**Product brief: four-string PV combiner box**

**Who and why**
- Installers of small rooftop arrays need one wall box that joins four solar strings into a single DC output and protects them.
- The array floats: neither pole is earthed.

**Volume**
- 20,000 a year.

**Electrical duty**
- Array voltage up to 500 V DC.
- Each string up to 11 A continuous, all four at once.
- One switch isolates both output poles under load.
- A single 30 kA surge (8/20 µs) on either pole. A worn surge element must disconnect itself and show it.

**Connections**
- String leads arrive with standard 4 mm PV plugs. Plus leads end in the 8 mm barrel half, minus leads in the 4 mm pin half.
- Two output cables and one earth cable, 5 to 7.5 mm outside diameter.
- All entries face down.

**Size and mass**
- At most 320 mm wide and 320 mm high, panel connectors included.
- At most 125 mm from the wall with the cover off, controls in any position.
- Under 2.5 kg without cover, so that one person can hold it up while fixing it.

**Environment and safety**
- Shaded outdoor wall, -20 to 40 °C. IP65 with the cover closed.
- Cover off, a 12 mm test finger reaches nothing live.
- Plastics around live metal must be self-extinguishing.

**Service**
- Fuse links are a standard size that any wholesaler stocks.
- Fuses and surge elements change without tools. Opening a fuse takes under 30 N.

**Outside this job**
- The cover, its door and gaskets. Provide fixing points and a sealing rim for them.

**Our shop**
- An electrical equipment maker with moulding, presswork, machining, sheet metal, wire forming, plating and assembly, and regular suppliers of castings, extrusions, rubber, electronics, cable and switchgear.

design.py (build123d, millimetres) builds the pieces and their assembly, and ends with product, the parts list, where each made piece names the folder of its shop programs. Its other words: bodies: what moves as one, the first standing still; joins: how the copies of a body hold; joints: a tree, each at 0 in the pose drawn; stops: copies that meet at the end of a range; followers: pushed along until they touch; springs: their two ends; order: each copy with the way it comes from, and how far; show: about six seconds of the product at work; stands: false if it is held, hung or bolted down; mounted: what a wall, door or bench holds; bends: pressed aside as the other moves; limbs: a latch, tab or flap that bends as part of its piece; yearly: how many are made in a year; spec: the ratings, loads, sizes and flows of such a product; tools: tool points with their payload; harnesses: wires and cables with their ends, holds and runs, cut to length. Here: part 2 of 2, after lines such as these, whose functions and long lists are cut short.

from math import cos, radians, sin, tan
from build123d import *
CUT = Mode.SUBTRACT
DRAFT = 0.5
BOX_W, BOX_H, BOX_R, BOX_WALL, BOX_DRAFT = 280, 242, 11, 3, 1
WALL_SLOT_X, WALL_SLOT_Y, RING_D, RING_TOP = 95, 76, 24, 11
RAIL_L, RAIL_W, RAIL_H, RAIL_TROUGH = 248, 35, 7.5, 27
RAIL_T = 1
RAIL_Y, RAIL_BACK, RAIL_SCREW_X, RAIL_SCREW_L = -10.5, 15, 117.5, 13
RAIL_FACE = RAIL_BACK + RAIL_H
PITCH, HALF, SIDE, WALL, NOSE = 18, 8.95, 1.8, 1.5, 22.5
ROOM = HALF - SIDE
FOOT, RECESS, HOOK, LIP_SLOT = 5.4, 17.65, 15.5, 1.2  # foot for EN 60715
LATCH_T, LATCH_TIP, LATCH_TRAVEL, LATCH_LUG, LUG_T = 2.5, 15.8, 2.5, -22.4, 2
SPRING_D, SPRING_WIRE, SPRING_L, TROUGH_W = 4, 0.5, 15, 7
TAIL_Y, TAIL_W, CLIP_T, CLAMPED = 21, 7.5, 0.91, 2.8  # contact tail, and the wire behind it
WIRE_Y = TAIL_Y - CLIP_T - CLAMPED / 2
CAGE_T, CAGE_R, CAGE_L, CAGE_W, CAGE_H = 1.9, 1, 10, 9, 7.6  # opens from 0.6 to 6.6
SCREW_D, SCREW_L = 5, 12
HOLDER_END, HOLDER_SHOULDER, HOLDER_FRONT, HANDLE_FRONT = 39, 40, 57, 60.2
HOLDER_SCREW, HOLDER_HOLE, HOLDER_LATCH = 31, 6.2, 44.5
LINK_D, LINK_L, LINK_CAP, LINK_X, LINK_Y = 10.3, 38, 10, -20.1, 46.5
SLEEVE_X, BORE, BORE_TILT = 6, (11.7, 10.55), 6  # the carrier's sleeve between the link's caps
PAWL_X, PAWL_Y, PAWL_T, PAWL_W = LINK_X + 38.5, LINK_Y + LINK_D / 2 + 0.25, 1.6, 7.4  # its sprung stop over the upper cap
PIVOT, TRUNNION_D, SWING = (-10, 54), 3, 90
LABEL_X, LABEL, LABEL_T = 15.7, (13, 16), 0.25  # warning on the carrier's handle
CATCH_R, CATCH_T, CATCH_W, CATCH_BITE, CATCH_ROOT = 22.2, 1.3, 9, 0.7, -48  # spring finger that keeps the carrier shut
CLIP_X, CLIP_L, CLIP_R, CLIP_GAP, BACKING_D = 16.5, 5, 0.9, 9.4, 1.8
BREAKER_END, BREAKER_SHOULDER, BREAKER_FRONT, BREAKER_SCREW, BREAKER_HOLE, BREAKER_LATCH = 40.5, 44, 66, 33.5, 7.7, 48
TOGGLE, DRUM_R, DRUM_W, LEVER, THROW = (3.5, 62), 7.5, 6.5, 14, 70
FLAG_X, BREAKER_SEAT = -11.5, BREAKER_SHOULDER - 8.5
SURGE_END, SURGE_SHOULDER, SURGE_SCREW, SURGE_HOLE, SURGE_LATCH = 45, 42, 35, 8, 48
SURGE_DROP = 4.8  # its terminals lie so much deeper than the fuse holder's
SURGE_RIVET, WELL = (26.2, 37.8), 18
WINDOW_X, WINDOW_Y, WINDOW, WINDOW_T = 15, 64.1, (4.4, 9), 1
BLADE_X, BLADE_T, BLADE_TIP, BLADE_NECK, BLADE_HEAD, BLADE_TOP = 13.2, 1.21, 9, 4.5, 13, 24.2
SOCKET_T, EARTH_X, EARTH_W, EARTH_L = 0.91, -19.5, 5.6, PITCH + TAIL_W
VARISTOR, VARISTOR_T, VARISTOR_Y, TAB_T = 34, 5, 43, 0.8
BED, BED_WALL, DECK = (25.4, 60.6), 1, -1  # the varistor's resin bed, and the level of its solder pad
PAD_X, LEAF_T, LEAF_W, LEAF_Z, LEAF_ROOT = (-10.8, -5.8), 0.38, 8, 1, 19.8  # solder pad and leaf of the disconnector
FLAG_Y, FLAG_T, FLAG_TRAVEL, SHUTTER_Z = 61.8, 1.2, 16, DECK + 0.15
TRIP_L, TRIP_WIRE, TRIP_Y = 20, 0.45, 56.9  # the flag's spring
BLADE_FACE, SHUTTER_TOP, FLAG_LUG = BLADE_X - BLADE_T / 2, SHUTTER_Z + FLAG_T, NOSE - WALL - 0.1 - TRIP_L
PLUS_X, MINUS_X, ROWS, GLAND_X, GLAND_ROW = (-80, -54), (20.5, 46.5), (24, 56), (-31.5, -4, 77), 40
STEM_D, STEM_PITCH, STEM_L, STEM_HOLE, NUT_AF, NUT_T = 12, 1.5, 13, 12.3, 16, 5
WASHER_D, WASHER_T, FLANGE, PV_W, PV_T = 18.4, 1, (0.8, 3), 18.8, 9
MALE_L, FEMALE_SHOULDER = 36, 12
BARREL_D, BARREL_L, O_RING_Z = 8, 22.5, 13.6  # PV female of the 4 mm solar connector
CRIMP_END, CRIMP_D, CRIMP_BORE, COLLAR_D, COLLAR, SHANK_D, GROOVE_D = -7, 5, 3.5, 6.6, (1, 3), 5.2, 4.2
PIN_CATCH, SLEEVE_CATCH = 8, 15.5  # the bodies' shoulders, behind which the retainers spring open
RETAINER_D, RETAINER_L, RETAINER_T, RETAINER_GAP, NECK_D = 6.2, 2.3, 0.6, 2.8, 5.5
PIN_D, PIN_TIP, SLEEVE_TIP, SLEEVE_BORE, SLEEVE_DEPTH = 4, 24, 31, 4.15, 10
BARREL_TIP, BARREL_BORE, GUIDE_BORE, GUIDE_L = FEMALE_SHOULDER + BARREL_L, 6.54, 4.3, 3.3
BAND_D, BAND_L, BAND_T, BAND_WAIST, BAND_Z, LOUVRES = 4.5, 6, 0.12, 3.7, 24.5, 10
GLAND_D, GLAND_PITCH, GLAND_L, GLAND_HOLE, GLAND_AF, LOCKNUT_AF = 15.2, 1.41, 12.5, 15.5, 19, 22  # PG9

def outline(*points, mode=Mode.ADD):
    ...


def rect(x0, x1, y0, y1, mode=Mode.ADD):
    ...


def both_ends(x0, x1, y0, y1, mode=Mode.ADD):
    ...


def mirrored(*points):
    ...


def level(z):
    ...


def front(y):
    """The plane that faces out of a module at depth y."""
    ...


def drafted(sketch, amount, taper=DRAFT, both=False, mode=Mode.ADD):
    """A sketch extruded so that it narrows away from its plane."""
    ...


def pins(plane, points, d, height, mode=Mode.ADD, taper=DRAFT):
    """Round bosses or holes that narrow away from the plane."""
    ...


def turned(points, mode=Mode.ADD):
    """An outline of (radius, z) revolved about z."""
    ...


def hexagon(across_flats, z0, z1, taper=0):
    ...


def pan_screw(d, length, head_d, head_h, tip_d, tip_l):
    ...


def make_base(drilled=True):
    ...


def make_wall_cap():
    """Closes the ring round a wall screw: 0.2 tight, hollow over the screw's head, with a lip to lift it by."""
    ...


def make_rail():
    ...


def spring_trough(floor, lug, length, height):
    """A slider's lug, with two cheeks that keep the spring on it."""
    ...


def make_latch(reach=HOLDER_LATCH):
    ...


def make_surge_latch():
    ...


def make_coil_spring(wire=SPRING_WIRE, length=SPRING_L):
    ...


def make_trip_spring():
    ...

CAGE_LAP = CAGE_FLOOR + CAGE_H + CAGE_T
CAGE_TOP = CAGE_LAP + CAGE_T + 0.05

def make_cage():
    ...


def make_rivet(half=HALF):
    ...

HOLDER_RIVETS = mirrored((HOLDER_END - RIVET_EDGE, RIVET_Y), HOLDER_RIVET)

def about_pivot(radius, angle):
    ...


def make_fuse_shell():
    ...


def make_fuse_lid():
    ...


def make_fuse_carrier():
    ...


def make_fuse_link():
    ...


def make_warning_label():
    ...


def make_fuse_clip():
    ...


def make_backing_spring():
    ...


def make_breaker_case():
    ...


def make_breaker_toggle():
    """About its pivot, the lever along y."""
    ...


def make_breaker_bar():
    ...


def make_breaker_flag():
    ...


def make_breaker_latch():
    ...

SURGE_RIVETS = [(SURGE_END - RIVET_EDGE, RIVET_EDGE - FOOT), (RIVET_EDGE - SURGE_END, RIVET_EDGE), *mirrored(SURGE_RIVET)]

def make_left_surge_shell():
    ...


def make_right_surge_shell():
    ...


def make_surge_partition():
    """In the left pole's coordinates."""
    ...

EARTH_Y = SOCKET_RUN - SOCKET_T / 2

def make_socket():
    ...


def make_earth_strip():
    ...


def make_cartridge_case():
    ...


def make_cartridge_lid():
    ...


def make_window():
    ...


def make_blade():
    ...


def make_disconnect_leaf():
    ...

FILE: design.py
def make_varistor():
    with BuildPart() as varistor:
        with BuildSketch(level(-ROOM)):
            with Locations((0, VARISTOR_Y)):
                RectangleRounded(VARISTOR, VARISTOR, 2)
        extrude(amount=VARISTOR_T)
        with BuildSketch(level(-ROOM)):
            rect(-BLADE_FACE, TAB_T - BLADE_FACE, LEAF_ROOT, VARISTOR_Y - VARISTOR / 2 + 1)  # earth tab
            rect(*PAD_X, VARISTOR_Y - LEAF_W / 2, VARISTOR_Y + LEAF_W / 2)  # pad for the low-melting solder
        extrude(amount=ROOM + DECK)
    return varistor.part


def make_potting():
    varistor = make_varistor()
    with BuildPart() as resin:
        with BuildSketch(level(DECK - 0.05)) as sketch:
            both_ends(0, NOSE - WALL - 0.08, *BED)
        drafted(sketch, 0.05 - DECK - ROOM)
        add(varistor, mode=CUT)
    return resin.part


def make_surge_flag():
    """The green flag, and the shutter that wedges the leaf off its pad and then covers the pad by 10 all round."""
    end = NOSE - WALL - 0.1
    with BuildPart() as flag:
        with BuildSketch(level(SHUTTER_Z)):
            rect(FLAG_TRAVEL - end, end, BLADE_TOP + 0.3, BED[1] - 0.2)
            rect(FLAG_TRAVEL - end, WINDOW_X - 4.3, BED[0], FLAG_Y + FLAG_T / 2)
        extrude(amount=FLAG_T)
        chamfer(flag.edges().filter_by(Axis.Y).group_by(Axis.X)[0].sort_by(Axis.Z)[-1], 0.8)
        with BuildSketch(level(SHUTTER_Z)) as sketch:
            rect(FLAG_LUG, WINDOW_X + 2.5, FLAG_Y, FLAG_Y + FLAG_T)
        for s in (1, -1):
            drafted(sketch, s * (ROOM - 0.15) - SHUTTER_Z)
        spring_trough(Plane((0, TRIP_Y, SHUTTER_TOP)), FLAG_LUG, TRIP_L - 0.05, SPRING_D + 0.2)
    return flag.part


# ---- PV panel connectors, 4 mm system, and glands

def pv_body(length, pockets):
    """Threaded stem, flange, sleeve and cored wings."""
    r = STEM_D / 2
    turned([(0, -STEM_L), (r - 0.7, -STEM_L), (r, 0.7 - STEM_L), (r, FLANGE[0] - 0.05), (PV_W / 2, FLANGE[0] + 0.05), (PV_W / 2, FLANGE[1]),
            (r, FLANGE[1] + 0.5), (r, length - 0.05), (4.9, length), (0, length)])
    with BuildSketch(Plane.XZ) as wings:
        both_ends(0, PV_W / 2 - 0.2, FLANGE[1] - 1, length)
    drafted(wings, PV_T / 2, both=True, taper=2)
    for s in (1, -1):
        with BuildSketch(Plane.XZ.offset(s * r)) as cores:
            for z0, z1 in pockets:
                both_ends(5.3, 7.9, z0, z1)
        drafted(cores, s * (0.8 - r), taper=1, mode=CUT)


def contact_seat(catch):
    """A body's bore from behind: the collar's seat, a neck, and the retainer's shoulder."""
    return [(0, -STEM_L), (3.7, -STEM_L), (3.38, COLLAR[1]), (NECK_D / 2 + 0.12, COLLAR[1]), (NECK_D / 2, catch), (RETAINER_D / 2, catch)]


def latch_slots():
    with BuildPart(mode=Mode.PRIVATE) as slots:
        with BuildSketch(level(MALE_L)) as sketch:
            both_ends(6.05, 8.15, -2.2, 2.2)
        drafted(sketch, -8)
    return slots.part


def make_pv_male():
    with BuildPart() as body:
        pv_body(MALE_L, [(4.5, 10), (12, 23)])
        with BuildSketch(Plane.XZ) as sketch:  # windows where the mate's barbs catch
            both_ends(6.05, PV_W, MALE_L - 11.5, MALE_L - 7.5)
        drafted(sketch, PV_T, both=True, taper=-2, mode=CUT)
        add(latch_slots(), mode=CUT)
        floor, step = MALE_L - 23, MALE_L - 5  # PV male: mouth 9.7 x 5, bore 8.1 x 23
        turned(contact_seat(PIN_CATCH) + [(3.15, floor), (4.05, floor), (4.21, step), (4.83, step), (4.88, MALE_L), (0, MALE_L)], CUT)
    return body.part


def make_pv_female():
    z, tip = FEMALE_SHOULDER, BARREL_TIP
    with BuildPart() as body:
        pv_body(z, [(4.5, 10)])
        turned([(0, z), (4.6, z), (4.6, O_RING_Z - 1), (3.65, O_RING_Z - 0.95), (3.65, O_RING_Z + 0.95), (4.6, O_RING_Z + 1),
                (4.6, z + 4.4), (BARREL_D / 2, z + 4.5), (BARREL_D / 2, tip - 0.4), (BARREL_D / 2 - 0.2, tip), (0, tip)])
        with BuildSketch(Plane.XZ):  # barbed latch arms
            outline((6.8, z - 1), (8, z - 1), (8, z + 7.7), (8.8, z + 7.7), (7.95, z + 11), (7.25, z + 11), (6.8, z + 7))
            mirror(about=Plane.YZ)
        extrude(amount=1.5, both=True)
        turned(contact_seat(SLEEVE_CATCH) + [(BARREL_BORE / 2, tip), (0, tip)], CUT)
    return body.part


def make_pin_guide():
    """Narrows the barrel's mouth in front of the live sleeve; 0.08 tight, and of the barrel's own nylon."""
    r, bore = BARREL_BORE / 2 + 0.04, GUIDE_BORE / 2
    with BuildPart() as ring:
        turned([(bore + 0.3, 0), (r, 0), (r - 0.03, GUIDE_L - 0.2), (r - 0.2, GUIDE_L), (bore, GUIDE_L), (bore + 0.03, 0.3)])
    return ring.part


def nut(across_flats, bore, taper=0):
    with BuildPart() as body:
        hexagon(across_flats, 0, NUT_T, taper)
        Cylinder(bore / 2, 3 * NUT_T, mode=CUT)
    return body.part


def make_pv_nut():
    return nut(NUT_AF, STEM_D, DRAFT)


def make_pv_washer():
    with BuildPart() as washer:
        with BuildSketch():
            Circle(WASHER_D / 2)
            Circle(STEM_D / 2, mode=CUT)
        extrude(amount=WASHER_T)
    return washer.part


CRIMP_BARREL = [(0, 0), (CRIMP_BORE / 2, 0), (CRIMP_BORE / 2, CRIMP_END), (CRIMP_D / 2, CRIMP_END), (CRIMP_D / 2, COLLAR[0]),
                (COLLAR_D / 2, COLLAR[0]), (COLLAR_D / 2, COLLAR[1]), (SHANK_D / 2, COLLAR[1])]
PIN_NOSE = [(SHANK_D / 2, PIN_CATCH + 4), (PIN_D / 2, PIN_CATCH + 5), (PIN_D / 2, PIN_TIP - 1.2), (0.9, PIN_TIP), (0, PIN_TIP)]
BAND_SEAT = [(BAND_D / 2, BAND_Z), (SLEEVE_BORE / 2, BAND_Z), (SLEEVE_BORE / 2, SLEEVE_TIP - SLEEVE_DEPTH), (0, SLEEVE_TIP - SLEEVE_DEPTH)]
GROOVE_L = RETAINER_L + 0.2


def grooved_contact(nose, catch):
    with BuildPart() as body:
        turned(CRIMP_BARREL + nose)
        turned([(GROOVE_D / 2, catch), (SHANK_D, catch), (SHANK_D, catch + GROOVE_L), (GROOVE_D / 2, catch + GROOVE_L)], CUT)
    return body.part


def make_pin_contact():
    return grooved_contact(PIN_NOSE, PIN_CATCH)


def make_sleeve_contact():
    z = BAND_Z + BAND_L  # the rim is rolled in over the band
    return grooved_contact([(SHANK_D / 2, z), (SLEEVE_BORE / 2 + 0.35, SLEEVE_TIP), (SLEEVE_BORE / 2, SLEEVE_TIP), (SLEEVE_BORE / 2, z + 0.2), (BAND_D / 2, z)]
                           + BAND_SEAT, SLEEVE_CATCH)


def make_retainer():
    """A split cone: it closes into the contact's groove to pass the body's neck."""
    r = GROOVE_D / 2 + 0.02
    with BuildPart() as ring:
        turned([(RETAINER_D / 2 - RETAINER_T, 0), (RETAINER_D / 2, 0), (r + RETAINER_T, RETAINER_L), (r, RETAINER_L)])
        with BuildSketch():
            rect(0, RETAINER_D, -RETAINER_GAP / 2, RETAINER_GAP / 2)
        extrude(amount=RETAINER_L, mode=CUT)
    return ring.part


def make_louvre_band():
    """Free shape: the pin opens its waist by 0.3."""
    r = BAND_D / 2 - BAND_T
    inside = [(r, 0), (r, 0.6), (BAND_WAIST / 2, BAND_L / 2), (r, BAND_L - 0.6), (r, BAND_L)]
    with BuildPart() as band:
        turned(inside + [(x + BAND_T, z) for x, z in inside[::-1]])
        with Locations((0, 0, BAND_L / 2)), PolarLocations(r, LOUVRES):
            Box(1, 0.3, BAND_L - 1.2, mode=CUT)
    return band.part


def make_o_ring():
    with BuildPart() as ring:
        Torus(4.25, 0.75)
    return ring.part


def make_gland_body():
    r = GLAND_D / 2
    with BuildPart() as body:
        hexagon(GLAND_AF, 1, 5.5)
        turned([(0, -GLAND_L), (r - 0.7, -GLAND_L), (r, 0.7 - GLAND_L), (r, 15), (0, 15)])
        Cylinder(5.5, 40, mode=CUT)
    return body.part


def make_gland_seal():
    with BuildPart() as seal:
        turned([(4, 5.5), (5.5, 5.5), (5.5, 16), (4.6, 21), (4, 21)])
        turned([(GLAND_D / 2, 0), (GLAND_AF / 2, 0), (GLAND_AF / 2, 1), (GLAND_D / 2, 1)])
    return seal.part


def make_gland_cap():
    with BuildPart() as cap:
        hexagon(GLAND_AF - 0.6, 7, 17)
        pins(level(7), [(0, 0)], GLAND_AF - 1, 16, taper=0)
        fillet(cap.edges().sort_by(Axis.Z)[-1], 3.5)
        turned([(0, 7), (GLAND_D / 2, 7), (GLAND_D / 2, 15.2), (5.5, 16), (4.6, 21), (4.6, 23), (0, 23)], CUT)
    return cap.part


PIN_END_L, SLEEVE_END_L = 11, 16  # crimped pin end of a string lead: bare pin, insulating sleeve


def make_lead_pin():
    with BuildPart() as pin:
        turned([(0, 0), (CLAMPED / 2 + 0.02, 0), (CLAMPED / 2 + 0.02, 10), (2.8, 12), (2.8, PIN_END_L + 10), (0, PIN_END_L + 10)])
    return pin.part


def make_lead_sleeve():
    """Thin, and shrunk on the pin's cone, so that it ends inside the wire mouth."""
    z0, z1 = PIN_END_L, PIN_END_L + SLEEVE_END_L
    with BuildPart() as sleeve:
        turned([(2.25, z0), (2.55, z0), (3.1, z0 + 1), (3.1, z0 + 9.4), (3.3, z0 + 9.8), (3.3, z1), (3, z1), (3, z0 + 10), (2.8, z0 + 10), (2.8, z0 + 1)])
    return sleeve.part


# ---- Places

ON_WALL = Pos(0, 0, BOX_H / 2 + MALE_L + 1.1) * Rot(90, 0, 0)


def module(slot):
    """A pole on the rail; slots count 0 to 11 from the left."""
    return ON_WALL * Plane(((slot - 5.5) * PITCH, RAIL_Y, RAIL_FACE), x_dir=(0, 1, 0), z_dir=(1, 0, 0)).location


def entry(x, depth):
    """A hole in the drafted bottom wall, in the base's coordinates."""
    return Pos(x, -BOX_H / 2 - depth * tan(radians(BOX_DRAFT)), depth) * Rot(90 + BOX_DRAFT, 0, 0)


def at(place, x=0, y=0, z=0):
    return [round(v, 3) for v in (place * Pos(x, y, z)).position]


PLUS, MINUS = ([entry(x, row) for x in xs for row in ROWS] for xs in (PLUS_X, MINUS_X))
GLANDS = [entry(x, GLAND_ROW) * Rot(0, 0, 30) for x in GLAND_X]
INSIDE = Pos(0, 0, -BOX_WALL) * Rot(180, 0, 0)
HOLDERS = [module(slot) for slot in (0, 1, 2, 3, 6, 7, 8, 9)]
BREAKER, BREAKER_POLES = module(4.5), [module(4), module(5)]
SURGE, SURGE_POLES = module(10.5), [module(10), module(11)]
ENDS = (Rot(0, 0, 0), Rot(0, 180, 0))  # upper, lower
ALONG_X = Rot(0, 90, 0)
HOLDER_ENDS, SURGE_ENDS = ([pole * end for pole in poles for end in ENDS] for poles in (HOLDERS, SURGE_POLES))
TERMINALS = [end * Pos(HOLDER_SCREW, 0) for end in HOLDER_ENDS] + [end * Pos(SURGE_SCREW, -SURGE_DROP) for end in SURGE_ENDS[:3]]
LATCH_SPRINGS = [pole * Pos(LATCH_LUG - SPRING_L - 0.02, SPRING_D / 2 - LIP_SLOT + 0.2) * ALONG_X for pole in HOLDERS + SURGE_POLES[:1]]
FLAG_SPRINGS = [pole * Pos(FLAG_LUG + 0.03, TRIP_Y, SHUTTER_TOP + SPRING_D / 2 + 0.1) * ALONG_X for pole in SURGE_POLES]
LEAD_ENDS = [end * Pos(HOLDER_SCREW - 4, WIRE_Y) * ALONG_X for end in HOLDER_ENDS[1::2]]
RETAINERS = [ON_WALL * place * Pos(0, 0, catch + 0.1) for places, catch in ((PLUS, PIN_CATCH), (MINUS, SLEEVE_CATCH)) for place in places]
SWITCHED_OFF = Pos(*TOGGLE) * Rot(0, 0, THROW / 2)

if __name__ == "__main__":
    def copies(piece, places, shift=Pos()):
        return [place * shift * piece for place in places]

    plus, minus, glands = ([ON_WALL * place for place in places] for places in (PLUS, MINUS, GLANDS))
    assembly = Compound(children=[
        ON_WALL * make_base(),  # Base-1
        *copies(make_wall_cap(), [ON_WALL * Pos(x, y, RING_TOP) for x, y in mirrored((WALL_SLOT_X, WALL_SLOT_Y), (WALL_SLOT_X, -WALL_SLOT_Y))]),  # Wall cap
        ON_WALL * Pos(0, RAIL_Y, RAIL_BACK) * make_rail(),  # Rail-1
        *copies(pan_screw(4.2, RAIL_SCREW_L, 8, 3.5, 0.8, 3.3), [ON_WALL * Pos(x, y, RAIL_BACK + RAIL_T) for x, y in mirrored((RAIL_SCREW_X, RAIL_Y))]),  # Rail screw
        *copies(make_fuse_shell(), HOLDERS),  # Fuse shell
        *copies(make_fuse_lid(), HOLDERS),  # Fuse lid
        *copies(make_fuse_carrier(), HOLDERS),  # Fuse carrier
        *copies(make_warning_label(), HOLDERS, Pos(LABEL_X, 0) * front(HANDLE_FRONT).location),  # Warning label
        *copies(make_fuse_link(), HOLDERS, Pos(LINK_X, LINK_Y) * ALONG_X),  # Fuse link
        *copies(make_fuse_clip(), HOLDER_ENDS, Pos(CLIP_X, 0)),  # Fuse clip
        *copies(make_backing_spring(), HOLDER_ENDS, Pos(CLIP_X, 0)),  # Backing spring
        *copies(make_rivet(), [pole * Pos(*xy) for pole in HOLDERS for xy in HOLDER_RIVETS]),  # Rivet
        *copies(make_latch(), HOLDERS),  # Latch
        *copies(make_coil_spring(), LATCH_SPRINGS),  # Coil spring
        *copies(make_cage(), TERMINALS),  # Cage
        *copies(pan_screw(SCREW_D, SCREW_L, 9.5, 3.7, 3.8, 0.6), TERMINALS, front(TAIL_Y + SCREW_L).location),  # Terminal screw
        BREAKER * make_breaker_case(),  # Breaker case-1
        *copies(make_breaker_toggle(), BREAKER_POLES, SWITCHED_OFF),  # Breaker toggle
        BREAKER * SWITCHED_OFF * make_breaker_bar(),  # Breaker bar-1
        *copies(make_breaker_flag(), BREAKER_POLES),  # Breaker flag
        *copies(make_breaker_latch(), BREAKER_POLES),  # Breaker latch
        *copies(pan_screw(SCREW_D, SCREW_L, 7.4, 3.5, 3.8, 0.6), [pole * end for pole in BREAKER_POLES for end in ENDS], Pos(BREAKER_SCREW, 0) * front(BREAKER_SEAT).location),  # Breaker terminal
        SURGE_POLES[0] * make_left_surge_shell(),  # Left surge shell-1
        SURGE_POLES[1] * make_right_surge_shell(),  # Right surge shell-1
        SURGE_POLES[0] * make_surge_partition(),  # Surge partition-1
        SURGE_POLES[0] * make_surge_latch(),  # Surge latch-1
        *copies(make_rivet(PITCH / 2 + HALF), [SURGE * Pos(*xy) for xy in SURGE_RIVETS]),  # Long rivet
        *copies(make_socket(), SURGE_ENDS),  # Socket
        SURGE * Pos(EARTH_X, 0) * front(EARTH_Y - BLADE_T).location * make_earth_strip(),  # Earth strip-1
        *copies(make_cartridge_case(), SURGE_POLES),  # Cartridge case
        *copies(make_cartridge_lid(), SURGE_POLES),  # Cartridge lid
        *copies(make_window(), SURGE_POLES, Pos(WINDOW_X, 0) * front(WINDOW_Y).location),  # Window
        *copies(make_blade(), SURGE_ENDS, Pos(BLADE_FACE, 0) * ALONG_X),  # Blade
        *copies(make_disconnect_leaf(), SURGE_POLES),  # Disconnect leaf
        *copies(make_varistor(), SURGE_POLES),  # Varistor
        *copies(make_potting(), SURGE_POLES),  # Potting
        *copies(make_surge_flag(), SURGE_POLES),  # Surge flag
        *copies(make_trip_spring(), FLAG_SPRINGS),  # Trip spring
        *copies(make_pv_male(), plus),  # PV male
        *copies(make_pv_female(), minus),  # PV female
        *copies(make_pin_guide(), minus, Pos(0, 0, BARREL_TIP) * Rot(180, 0, 0)),  # Pin guide
        *copies(make_pin_contact(), plus),  # Pin contact
        *copies(make_sleeve_contact(), minus),  # Sleeve contact
        *copies(make_louvre_band(), minus, Pos(0, 0, BAND_Z)),  # Louvre band
        *copies(make_retainer(), RETAINERS),  # Retainer
        *copies(make_o_ring(), minus, Pos(0, 0, O_RING_Z)),  # O-ring
        *copies(make_pv_washer(), plus + minus),  # PV washer
        *copies(make_pv_nut(), plus + minus, INSIDE),  # PV nut
        *copies(make_gland_body(), glands),  # Gland body
        *copies(make_gland_seal(), glands),  # Gland seal
        *copies(make_gland_cap(), glands),  # Gland cap
        *copies(nut(LOCKNUT_AF, GLAND_D), glands, INSIDE),  # Gland locknut
        *copies(make_lead_pin(), LEAD_ENDS),  # Lead pin
        *copies(make_lead_sleeve(), LEAD_ENDS[:4]),  # Red sleeve
        *copies(make_lead_sleeve(), LEAD_ENDS[4:]),  # Black sleeve
    ])


# ---- Product

def made(name, material, finish, **more):
    return name, {"folder": name.lower().replace(" ", "_"), "material": material, "finish": finish, **more}


def bought(name, sold_as, material, finish, grams, **more):
    return name, {"bought": sold_as, "material": material, "finish": finish, "grams": grams, **more}


def thread(male, d, pitch, z0, z1):
    return [{"male": male, "d": d, "pitch": pitch, "from": [0, 0, z0], "to": [0, 0, z1]}]


def named(piece, numbers):
    return [f"{piece}-{n}" for n in numbers]


def put(names, way=None, travel=30, **more):
    step = {"put": [names] if isinstance(names, str) else names, **more}
    return step | {"from": way, "travel": travel} if way else step


UP, DOWN, LEFT, RIGHT, OUT, BACK = [0, 0, 1], [0, 0, -1], [-1, 0, 0], [1, 0, 0], [0, -1, 0], [0, 1, 0]
OUTWARD = [round(v, 6) for v in (ON_WALL * GLANDS[0]).z_axis.direction]
INWARD = [-v for v in OUTWARD]
WHITE, DARK, BLACK, RED, GREEN, ORANGE = (f"{colour} plastic" for colour in ("#e9e8ea", "#4b4c55", "#333438", "#d5231f", "#16966a", "#ff8648"))
BREAKER_UNIT, GLAND_UNIT = "DC circuit breaker 2-pole C63 500 V 6 kA", "cable gland PG9, long thread, cable 4 to 8 mm, nylon V0, IP68"
STEM_THREAD, NUT_THREAD = thread(True, STEM_D, STEM_PITCH, -1, -STEM_L), thread(False, STEM_D, STEM_PITCH, 0, NUT_T)
CAGE_THREAD = [{"male": False, "d": SCREW_D, "pitch": 0.8, "from": [0, CAGE_LAP - CAGE_T / 2, 0], "to": [0, CAGE_TOP + CAGE_T / 2, 0]}]

pieces = dict([
    made("Base", "PC-ABS V0", "#d4d1d2 plastic"),
    made("Wall cap", "rubber EPDM", "black rubber"),
    made("Rail", "steel DC01", "zinc steel"),
    made("Fuse shell", "PA6 V0", WHITE),
    made("Fuse lid", "PA6 V0", WHITE),
    made("Fuse carrier", "PA6 V0", WHITE),
    made("Fuse clip", "copper ETP", "tin", flexible=True),
    made("Backing spring", "stainless spring steel 301", "stainless steel"),
    made("Cage", "steel DC01", "zinc steel", threads=CAGE_THREAD),
    made("Latch", "PBT V0", RED),
    made("Coil spring", "stainless spring steel 301", "stainless steel"),
    made("Left surge shell", "PA6 V0", DARK),
    made("Right surge shell", "PA6 V0", DARK),
    made("Surge partition", "PA6 V0", DARK),
    made("Surge latch", "PBT V0", RED),
    made("Socket", "phosphor bronze", "tin", flexible=True),
    made("Earth strip", "copper ETP", "tin"),
    made("Cartridge case", "PA6 V0", ORANGE),
    made("Cartridge lid", "PA6 V0", ORANGE),
    made("Window", "PC V0", "clear"),
    made("Blade", "copper ETP", "tin"),
    made("Disconnect leaf", "phosphor bronze", "tin", flexible=True),
    made("Potting", "cast epoxy V0", "#d9cbb8 plastic"),
    made("Surge flag", "PA6 V0", GREEN),
    made("Trip spring", "stainless spring steel 301", "stainless steel"),
    made("PV male", "PA6 V0", BLACK, threads=STEM_THREAD),
    made("PV female", "PA6 V0", BLACK, threads=STEM_THREAD),
    made("Pin guide", "PA6 V0", BLACK),
    made("PV nut", "PA6 V0", BLACK, threads=NUT_THREAD),
    made("PV washer", "rubber EPDM", "black rubber"),
    made("Pin contact", "brass C260", "tin"),
    made("Sleeve contact", "brass C260", "tin", set=True),
    made("Retainer", "PA6 V0", BLACK, flexible=True),
    ("Rail screw", {"bought": "TAPPING 4.2x13", "finish": "zinc steel"}),
    ("Terminal screw", {"bought": "ISO7045 M5x12", "finish": "blackened steel"}),
    ("O-ring", {"bought": "ORING 7x1.5", "material": "silicone", "finish": "red rubber"}),
    bought("Rivet", "tubular rivet 2.5 x 0.3 x 18, DIN 7340, brass", "brass", "brass", 0.35),
    bought("Long rivet", "tubular rivet 2.5 x 0.3 x 36, DIN 7340, brass", "brass", "brass", 0.7),
    bought("Fuse link", "fuse 10x38 gPV 20 A 1000 V DC", "porcelain", "white", 8),
    bought("Warning label", "self-adhesive label 13 x 16, V0 film, printed: switch off, clamp meter 0 A, unplug strings, then open", "PC V0", "#f6c928 plastic", 0.06),
    bought("Varistor", "metal oxide varistor 34 x 34, 650 V DC, 40 kA, epoxy coated, with tabs", "ceramic", "blue plastic", 28),
    bought("Louvre band", "louvre contact band for a 4 mm pin, 4.5 x 6, silver-plated, 40 A", "beryllium copper", "silver", 0.07, flexible=True),
    bought("Breaker case", BREAKER_UNIT, "PA6 V0", WHITE, 215),
    bought("Breaker toggle", BREAKER_UNIT, "PA6 V0", "#1fae9f plastic", 1.5),
    bought("Breaker bar", BREAKER_UNIT, "PA6 V0", "#9b9896 plastic", 1),
    bought("Breaker flag", BREAKER_UNIT, "PA6 V0", "#22784a plastic", 0.1),
    bought("Breaker latch", BREAKER_UNIT, "acetal (POM)", GREEN, 1),
    bought("Breaker terminal", BREAKER_UNIT, "steel", "blackened steel", 2.5),
    bought("Gland body", GLAND_UNIT, "PA6 V0", "#e6e9ee plastic", 3.2, threads=thread(True, GLAND_D, GLAND_PITCH, 1, -GLAND_L)),
    bought("Gland seal", GLAND_UNIT, "rubber EPDM", "light grey rubber", 0.9),
    bought("Gland cap", GLAND_UNIT, "PA6 V0", "#e6e9ee plastic", 2),
    bought("Gland locknut", GLAND_UNIT, "PA6 V0", "#e6e9ee plastic", 1, threads=thread(False, GLAND_D, GLAND_PITCH, 0, NUT_T)),
    bought("Lead pin", "crimp pin terminal 4 to 6 mm2, tinned copper", "copper", "tin", 1.5),
    bought("Red sleeve", "heat-shrink sleeve, wall 0.3, length 16, 600 V, VW-1, red", "rubber", "#ee3350 plastic", 0.1),
    bought("Black sleeve", "heat-shrink sleeve, wall 0.3, length 16, 600 V, VW-1, black", "rubber", BLACK, 0.1),
])
bodies, joins, joints, limbs, followers, stops, springs, bends, order, harnesses = {"box": []}, [], [], [], [], [], [], [], [], []


def rail_latch(n, pole, latch, shell):
    name, spring = f"latch {n}", LATCH_SPRINGS[n - 1]
    bodies[name] = [latch]
    joins.append([shell, "Rail-1", "snap"])  # the shell doesn't bend: its fixed hook and the sprung latch take the lips
    joints.append({"name": name, "type": "slide", "on": "box", "moves": name, "at": at(pole, -28, -LIP_SLOT - LATCH_T / 2), "axis": DOWN, "range": [0, LATCH_TRAVEL]})
    stops.extend({"joint": name, "at": end, "between": [latch, shell]} for end in (0, LATCH_TRAVEL))
    springs.append({"copy": f"Coil spring-{n}", "from": ["box", at(spring)], "to": [name, at(spring, z=SPRING_L)]})


def terminal(n, contact, way):
    """A cage goes over the contact's tail and takes its screw."""
    return [put(contact), put(f"Cage-{n}", way), put(f"Terminal screw-{n}", OUT)]


for n, pole in enumerate(HOLDERS, 1):
    shell, lid, carrier, link = (f"Fuse {piece}-{n}" for piece in ("shell", "lid", "carrier", "link"))
    rivets, warning = named("Rivet", range(4 * n - 3, 4 * n + 1)), f"Warning label-{n}"
    rail_latch(n, pole, f"Latch-{n}", shell)
    bodies |= {f"carrier {n}": [carrier, warning], f"link {n}": [link]}
    joints += [{"name": f"carrier {n}", "type": "hinge", "on": "box", "moves": f"carrier {n}", "at": at(pole, *PIVOT), "axis": RIGHT,
                "range": [0, SWING], "holds_by": [f"catch {n}", shell]},
               {"name": f"link {n}", "type": "slide", "on": f"carrier {n}", "moves": f"link {n}", "at": at(pole, 0, LINK_Y), "axis": UP,
                "range": [0, 45], "after": {f"carrier {n}": SWING}, "comes_out": True}]
    limbs += [{"name": f"catch {n}", "of": carrier, "box": [[-6.5, 30, -ROOM], [5, 36.7, ROOM]],
               "at": at(pole, *about_pivot(CATCH_R - CATCH_T / 2, CATCH_ROOT)), "axis": LEFT, "range": [0, 5]},
              {"name": f"pawl {n}", "of": carrier, "box": [[SLEEVE_X + 0.2, LINK_Y, -ROOM], [NOSE, PAWL_Y + PAWL_T + 0.5, ROOM]],
               "at": at(pole, SLEEVE_X, PAWL_Y + PAWL_T / 2), "axis": RIGHT, "range": [0, 6]}]
    followers += [{"joint": limb, "between": [limb, presser], "toward": -1} for limb, presser in ((f"catch {n}", shell), (f"pawl {n}", link))]
    stops += [{"joint": f"carrier {n}", "at": end, "between": [carrier, shell]} for end in (0, SWING)]
    stops.append({"joint": f"link {n}", "at": 0, "between": [link, carrier]})
    joins += [[rivet, half, "stake"] for rivet in rivets for half in (lid, shell)]
    joins.append([warning, carrier, "glue"])
    for k, way in ((2 * n - 1, UP), (2 * n, DOWN)):
        joins.append([f"Backing spring-{k}", f"Fuse clip-{k}", "clamp"])
        order.append({"group": f"terminal {k}", "steps": terminal(k, f"Fuse clip-{k}", way) + [put(f"Backing spring-{k}", BACK)]})
    order += [{"group": f"loaded carrier {n}", "steps": [put(carrier), put(warning, OUT), put(link, UP, 45)]},
              {"group": f"sprung latch {n}", "steps": [put(f"Latch-{n}"), put(f"Coil spring-{n}", OUT)]},
              {"group": f"fuse path {n}", "steps": [put(f"@loaded carrier {n}"), put(f"@terminal {2 * n - 1}", BACK), put(f"@terminal {2 * n}", BACK)]},
              {"group": f"holder {n}", "steps": [put(shell), put(f"@sprung latch {n}", RIGHT), put(f"@fuse path {n}", RIGHT), put(lid, RIGHT), put(rivets, LEFT)]}]

breaker_handle = named("Breaker toggle", (1, 2)) + ["Breaker bar-1"]
breaker = ["Breaker case-1", *breaker_handle, *named("Breaker flag", (1, 2)), *named("Breaker latch", (1, 2)), *named("Breaker terminal", range(1, 5))]
bodies["toggle"] = breaker_handle
joints.append({"name": "toggle", "type": "hinge", "on": "box", "moves": "toggle", "at": at(BREAKER, *TOGGLE), "axis": LEFT,
               "range": [0, THROW], "holds_by": ["Breaker toggle-1", "Breaker case-1"]})  # by the over-centre latch inside
stops += [{"joint": "toggle", "at": end, "between": ["Breaker toggle-1", "Breaker case-1"]} for end in (0, THROW)]
joins.append(["Breaker case-1", "Rail-1", "snap"])

surge_shells, long_rivets = ["Left surge shell-1", "Right surge shell-1"], named("Long rivet", range(1, 5))
rail_latch(9, SURGE_POLES[0], "Surge latch-1", surge_shells[0])
joins += [[rivet, shell, "stake"] for rivet in long_rivets for shell in surge_shells + ["Surge partition-1"]]
joins += [["Earth strip-1", socket, "weld"] for socket in named("Socket", (2, 4))]
order += [{"group": f"terminal {16 + k}", "steps": terminal(16 + k, f"Socket-{k}", way)} for k, way in enumerate((UP, DOWN, UP), 1)]
order += [{"group": "sprung latch 9", "steps": [put("Surge latch-1"), put("Coil spring-9", OUT)]},
          {"group": "earth bridge", "steps": [put("@terminal 18"), put("Earth strip-1", BACK), put("Socket-4", OUT)]},
          {"group": "earth", "steps": [put("Surge partition-1"), put("@earth bridge", path=[[0, 0, CAGE_L], [0, -45, 0]])]},
          {"group": "surge base", "steps": [put(surge_shells[0]), *(put(copy, RIGHT, 40) for copy in (
              "@sprung latch 9", "@terminal 17", "@earth", "@terminal 19", surge_shells[1])), put(long_rivets, LEFT, 40)]}]
for n, pole in enumerate(SURGE_POLES, 1):
    case, lid, leaf, flag, varistor = (f"{piece}-{n}" for piece in ("Cartridge case", "Cartridge lid", "Disconnect leaf", "Surge flag", "Varistor"))
    line, earth, spring, window, resin = f"Blade-{2 * n - 1}", f"Blade-{2 * n}", f"Trip spring-{n}", f"Window-{n}", f"Potting-{n}"
    bodies |= {f"cartridge {n}": [case, lid, leaf, varistor, line, earth, spring, window, resin], f"flag {n}": [flag]}
    joins += [[lid, case, "snap"], [window, case, "glue"], [earth, varistor, "solder"], [leaf, line, "weld"], [leaf, varistor, "solder"],
              [resin, case, "glue"], [resin, varistor, "glue"]]
    joints += [{"name": f"cartridge {n}", "type": "slide", "on": "box", "moves": f"cartridge {n}", "at": at(pole, 0, WELL), "axis": OUT,
                "range": [0, 35], "comes_out": True, "holds_by": [f"Socket-{2 * n - 1}", line]},
               {"name": f"flag {n}", "type": "slide", "on": f"cartridge {n}", "moves": f"flag {n}", "at": at(pole, FLAG_LUG, TRIP_Y), "axis": DOWN,
                "range": [0, FLAG_TRAVEL], "holds_by": "load"}]  # the soldered leaf holds it against its spring until the varistor overheats
    stops += [{"joint": f"cartridge {n}", "at": 0, "between": [case, surge_shells[n - 1]]}]
    stops += [{"joint": f"flag {n}", "at": end, "between": [flag, case]} for end in (0, FLAG_TRAVEL)]
    springs.append({"copy": spring, "from": [f"cartridge {n}", at(FLAG_SPRINGS[n - 1], z=TRIP_L)], "to": [f"flag {n}", at(FLAG_SPRINGS[n - 1])]})
    bends.append([leaf, flag])
    order += [{"group": f"disconnect {n}", "steps": [put(line), put(leaf, DOWN)]},
              {"group": f"arrester {n}", "steps": [put(varistor), put(earth, DOWN)]},
              {"group": f"cartridge {n}", "steps": [put(case), put(window, OUT), put(f"@arrester {n}", RIGHT), put(resin, in_place="poured"),
                                                    *(put(copy, RIGHT) for copy in (flag, f"@disconnect {n}", spring, lid))]}]

CONNECTORS = named("PV male", range(1, 5)) + named("PV female", range(1, 5))
CONTACTS = named("Pin contact", range(1, 5)) + named("Sleeve contact", range(1, 5))
SLEEVES = named("Red sleeve", range(1, 5)) + named("Black sleeve", range(1, 5))
for n, (body, contact, sleeve) in enumerate(zip(CONNECTORS, CONTACTS, SLEEVES), 1):
    retainer = f"Retainer-{n}"
    bands, rings, guides = (named(piece, [n - 4] * (n > 4)) for piece in ("Louvre band", "O-ring", "Pin guide"))
    joins += [[retainer, contact, "snap"], [retainer, body, "snap"], *([contact, band, "stake"] for band in bands),
              *([guide, body, "press"] for guide in guides),
              [sleeve, f"Lead pin-{n}", "crimp"],  # shrunk on by heat
              [f"Fuse clip-{2 * n}", f"Lead pin-{n}", "clamp"]]  # cage and screw, slack until the pin is in, press it on the tail
    order += [{"group": f"connector {n}", "steps": [put(body), put(f"PV washer-{n}", INWARD), *(put(ring, OUTWARD) for ring in rings + guides)]},
              {"group": f"contact {n}", "steps": [put(contact), *(put(band, OUTWARD) for band in bands), put(retainer, LEFT)]},
              {"group": f"lead end {n}", "steps": [put(f"Lead pin-{n}"), put(sleeve, UP)]}]
row = [f"@holder {n}" for n in range(1, 9)] + ["@surge base"]
row.insert(4, breaker)
order += [{"group": "row", "steps": [put("Rail-1"), *(put(device, RIGHT, RAIL_L) for device in row),
                                     *(put(f"@lead end {n}", DOWN, 15) for n in range(1, 9))]}, put("Base-1")]


def connector_row(numbers):
    return [step for n in numbers for step in (put(f"@connector {n}", OUTWARD), put(f"PV nut-{n}", INWARD, 15))]


wall_caps = named("Wall cap", range(1, 5))
joins += [[cap, "Base-1", "press"] for cap in wall_caps]
order += [put(wall_caps, OUT, 90)]  # the installer lifts them out to drive the wall screws
order += connector_row((1, 3, 5, 7))
for n in (1, 2, 3):
    order += [put([f"Gland {piece}-{n}" for piece in ("body", "seal", "cap")], OUTWARD), put(f"Gland locknut-{n}", INWARD, 15)]
order += connector_row((2, 4, 6, 8))
# The contacts come crimped on their leads and click into the empty box; the row then slides down over the leads' pins and back into its seats.
order += [put(f"@contact {n}", INWARD, 48) for n in range(1, 9)]
order += [put("@row", path=[[0, -RAIL_H - 1, 0], [0, 0, 15], [0, -90, 0]]), put(named("Rail screw", (1, 2)), OUT, 90)]
order += [put(f"@cartridge {n}", OUT, 70) for n in (1, 2)]

# ---- Wiring

STRING_AMPS = 12.8  # four fifths of the 16 A that a 20 A link keeps in the warm box
JUMPER_TOP, SURGE_LEAD_TOP, BOW_R = 65, 71, 11.4
JUMPER = "10 mm2 PTFE"  # 54 A; one size throughout, so that a cage grips both its wires alike
SHARED = 2.4  # two wires in one cage lie so far from its middle; their strands fill it from side to side
LEAD_LENGTHS = (64, 59, 60, 60, 61, 59, 60, 61)

for n, (body, contact, place, end) in enumerate(zip(CONNECTORS, CONTACTS, PLUS + MINUS, LEAD_ENDS), 1):
    net, colour = (f"PV{n}+", "red") if n <= 4 else (f"PV{n - 4}-", "black")
    harnesses.append({
        "name": f"String lead {n}",
        "ends": {"panel": {"on": body, "drawn": contact, "by": "ferrule", "at": at(ON_WALL * place, z=CRIMP_END), "out": INWARD},
                 "fuse": {"on": f"Fuse clip-{2 * n}", "drawn": f"Lead pin-{n}", "by": "ferrule", "at": at(end, z=PIN_END_L + 10), "out": DOWN}},
        "runs": [["panel", LEAD_LENGTHS[n - 1], "fuse"]],
        "wires": [[net, "panel.1", "fuse.1", f"6 mm2 silicone {colour}", STRING_AMPS]]})


def upper_terminal(slot):
    """The copy that takes a wire at the top of this slot, and the place of its mouth."""
    if slot in (4, 5):
        return "Breaker case-1", (BREAKER_SCREW + CAGE_L / 2, WIRE_Y)
    if slot > 9:
        return f"Socket-{2 * slot - 19}", (SURGE_SCREW + CAGE_L / 2, WIRE_Y - SURGE_DROP)
    return f"Fuse clip-{2 * slot + (1 if slot < 4 else -3)}", (HOLDER_SCREW + CAGE_L / 2, WIRE_Y)


def bow(name, net, wire, amps, length, left, right, top, lean):
    """A wire dressed in a bow between two upper terminals, each a (slot, offset); lean: how far each leg stands forward."""
    ends, points = {}, []
    for key, (slot, z), forward, s in zip("ab", (left, right), lean, (1, -1)):
        copy, mouth = upper_terminal(slot)
        ends[key] = {"on": copy, "by": "screw", "at": at(module(slot), *mouth, z), "out": UP}
        points += [at(module(slot), top - BOW_R * (1 - sin(a)), WIRE_Y + forward * cos(a) + sum(lean) / 2 * (1 - cos(a)), z + s * BOW_R * (1 - cos(a)))
                   for a in map(radians, (0, 36, 72)[::s])]
    harnesses.append({"name": name, "ends": ends, "runs": [{"via": ["a", length, *points, "b"], "dressed": True}], "wires": [[net, "a.1", "b.1", wire, amps]]})


for strings in (1, 2, 3, 4):
    amps = round(strings * STRING_AMPS, 1)
    bow(f"Plus jumper {strings}", "DC+", f"{JUMPER} red", amps, 64, (strings - 1, -SHARED), (strings, SHARED), JUMPER_TOP, (3, -3))
    bow(f"Minus jumper {strings}", "DC-", f"{JUMPER} light blue", amps, 64, (9 - strings, -SHARED), (10 - strings, SHARED), JUMPER_TOP, (3, -3))
# The surge leads carry impulses only.
bow("Plus surge lead", "DC+", f"{JUMPER} red", 0, 159, (4, -SHARED), (10, 0), SURGE_LEAD_TOP, (6, 1))
bow("Minus surge lead", "DC-", f"{JUMPER} light blue", 0, 153, (5, SHARED), (11, 0), SURGE_LEAD_TOP, (-4, -6))

product = {
    "name": "Four-string PV combiner box", "yearly": 20000, "pieces": pieces, "bodies": bodies, "joins": joins, "joints": joints, "limbs": limbs,
    "followers": followers, "stops": stops, "springs": springs, "bends": bends, "order": order, "harnesses": harnesses, "stands": False, "mounted": ["Base-1"],
    "spec": {"volts": 500, "amps": 63, "ka": 6, "watts_lost": 35,  # the breaker's ratings; four strings on warm 20 A links give 51 A without end
             "ip": 20,  # open; the cover, door and gaskets that make it IP65 are left off
             "mates": [["Rail-1", "DIN rail"], ["Fuse shell-1", "DIN foot", at(HOLDERS[0]), OUT], ["Breaker case-1", "DIN foot"],
                       [surge_shells[0], "DIN foot", at(SURGE_POLES[0]), OUT], ["Fuse clip-1", "holder 10x38", at(HOLDERS[0], 0, LINK_Y), UP],
                       ["Fuse link-1", "fuse 10x38"], ["PV male-2", "PV male"], ["PV female-2", "PV female"]],
             "swap": {"pull": OUT, "grip": "Cartridge case-1", "release": "cartridge 1", "live": False, "tools": False}},
    "show": [{"move": {"carrier 2": SWING, "carrier 7": SWING, "cartridge 2": 35}, "seconds": 1.2},
             {"move": {"link 2": 30, "link 7": 30}, "seconds": 0.8}, {"move": {"link 2": 0, "link 7": 0}, "seconds": 0.8},
             {"move": {"carrier 2": 0, "carrier 7": 0, "cartridge 2": 0}, "seconds": 1.2},
             {"move": {"toggle": THROW}, "seconds": 1}, {"move": {"toggle": 0}, "seconds": 1}],
}
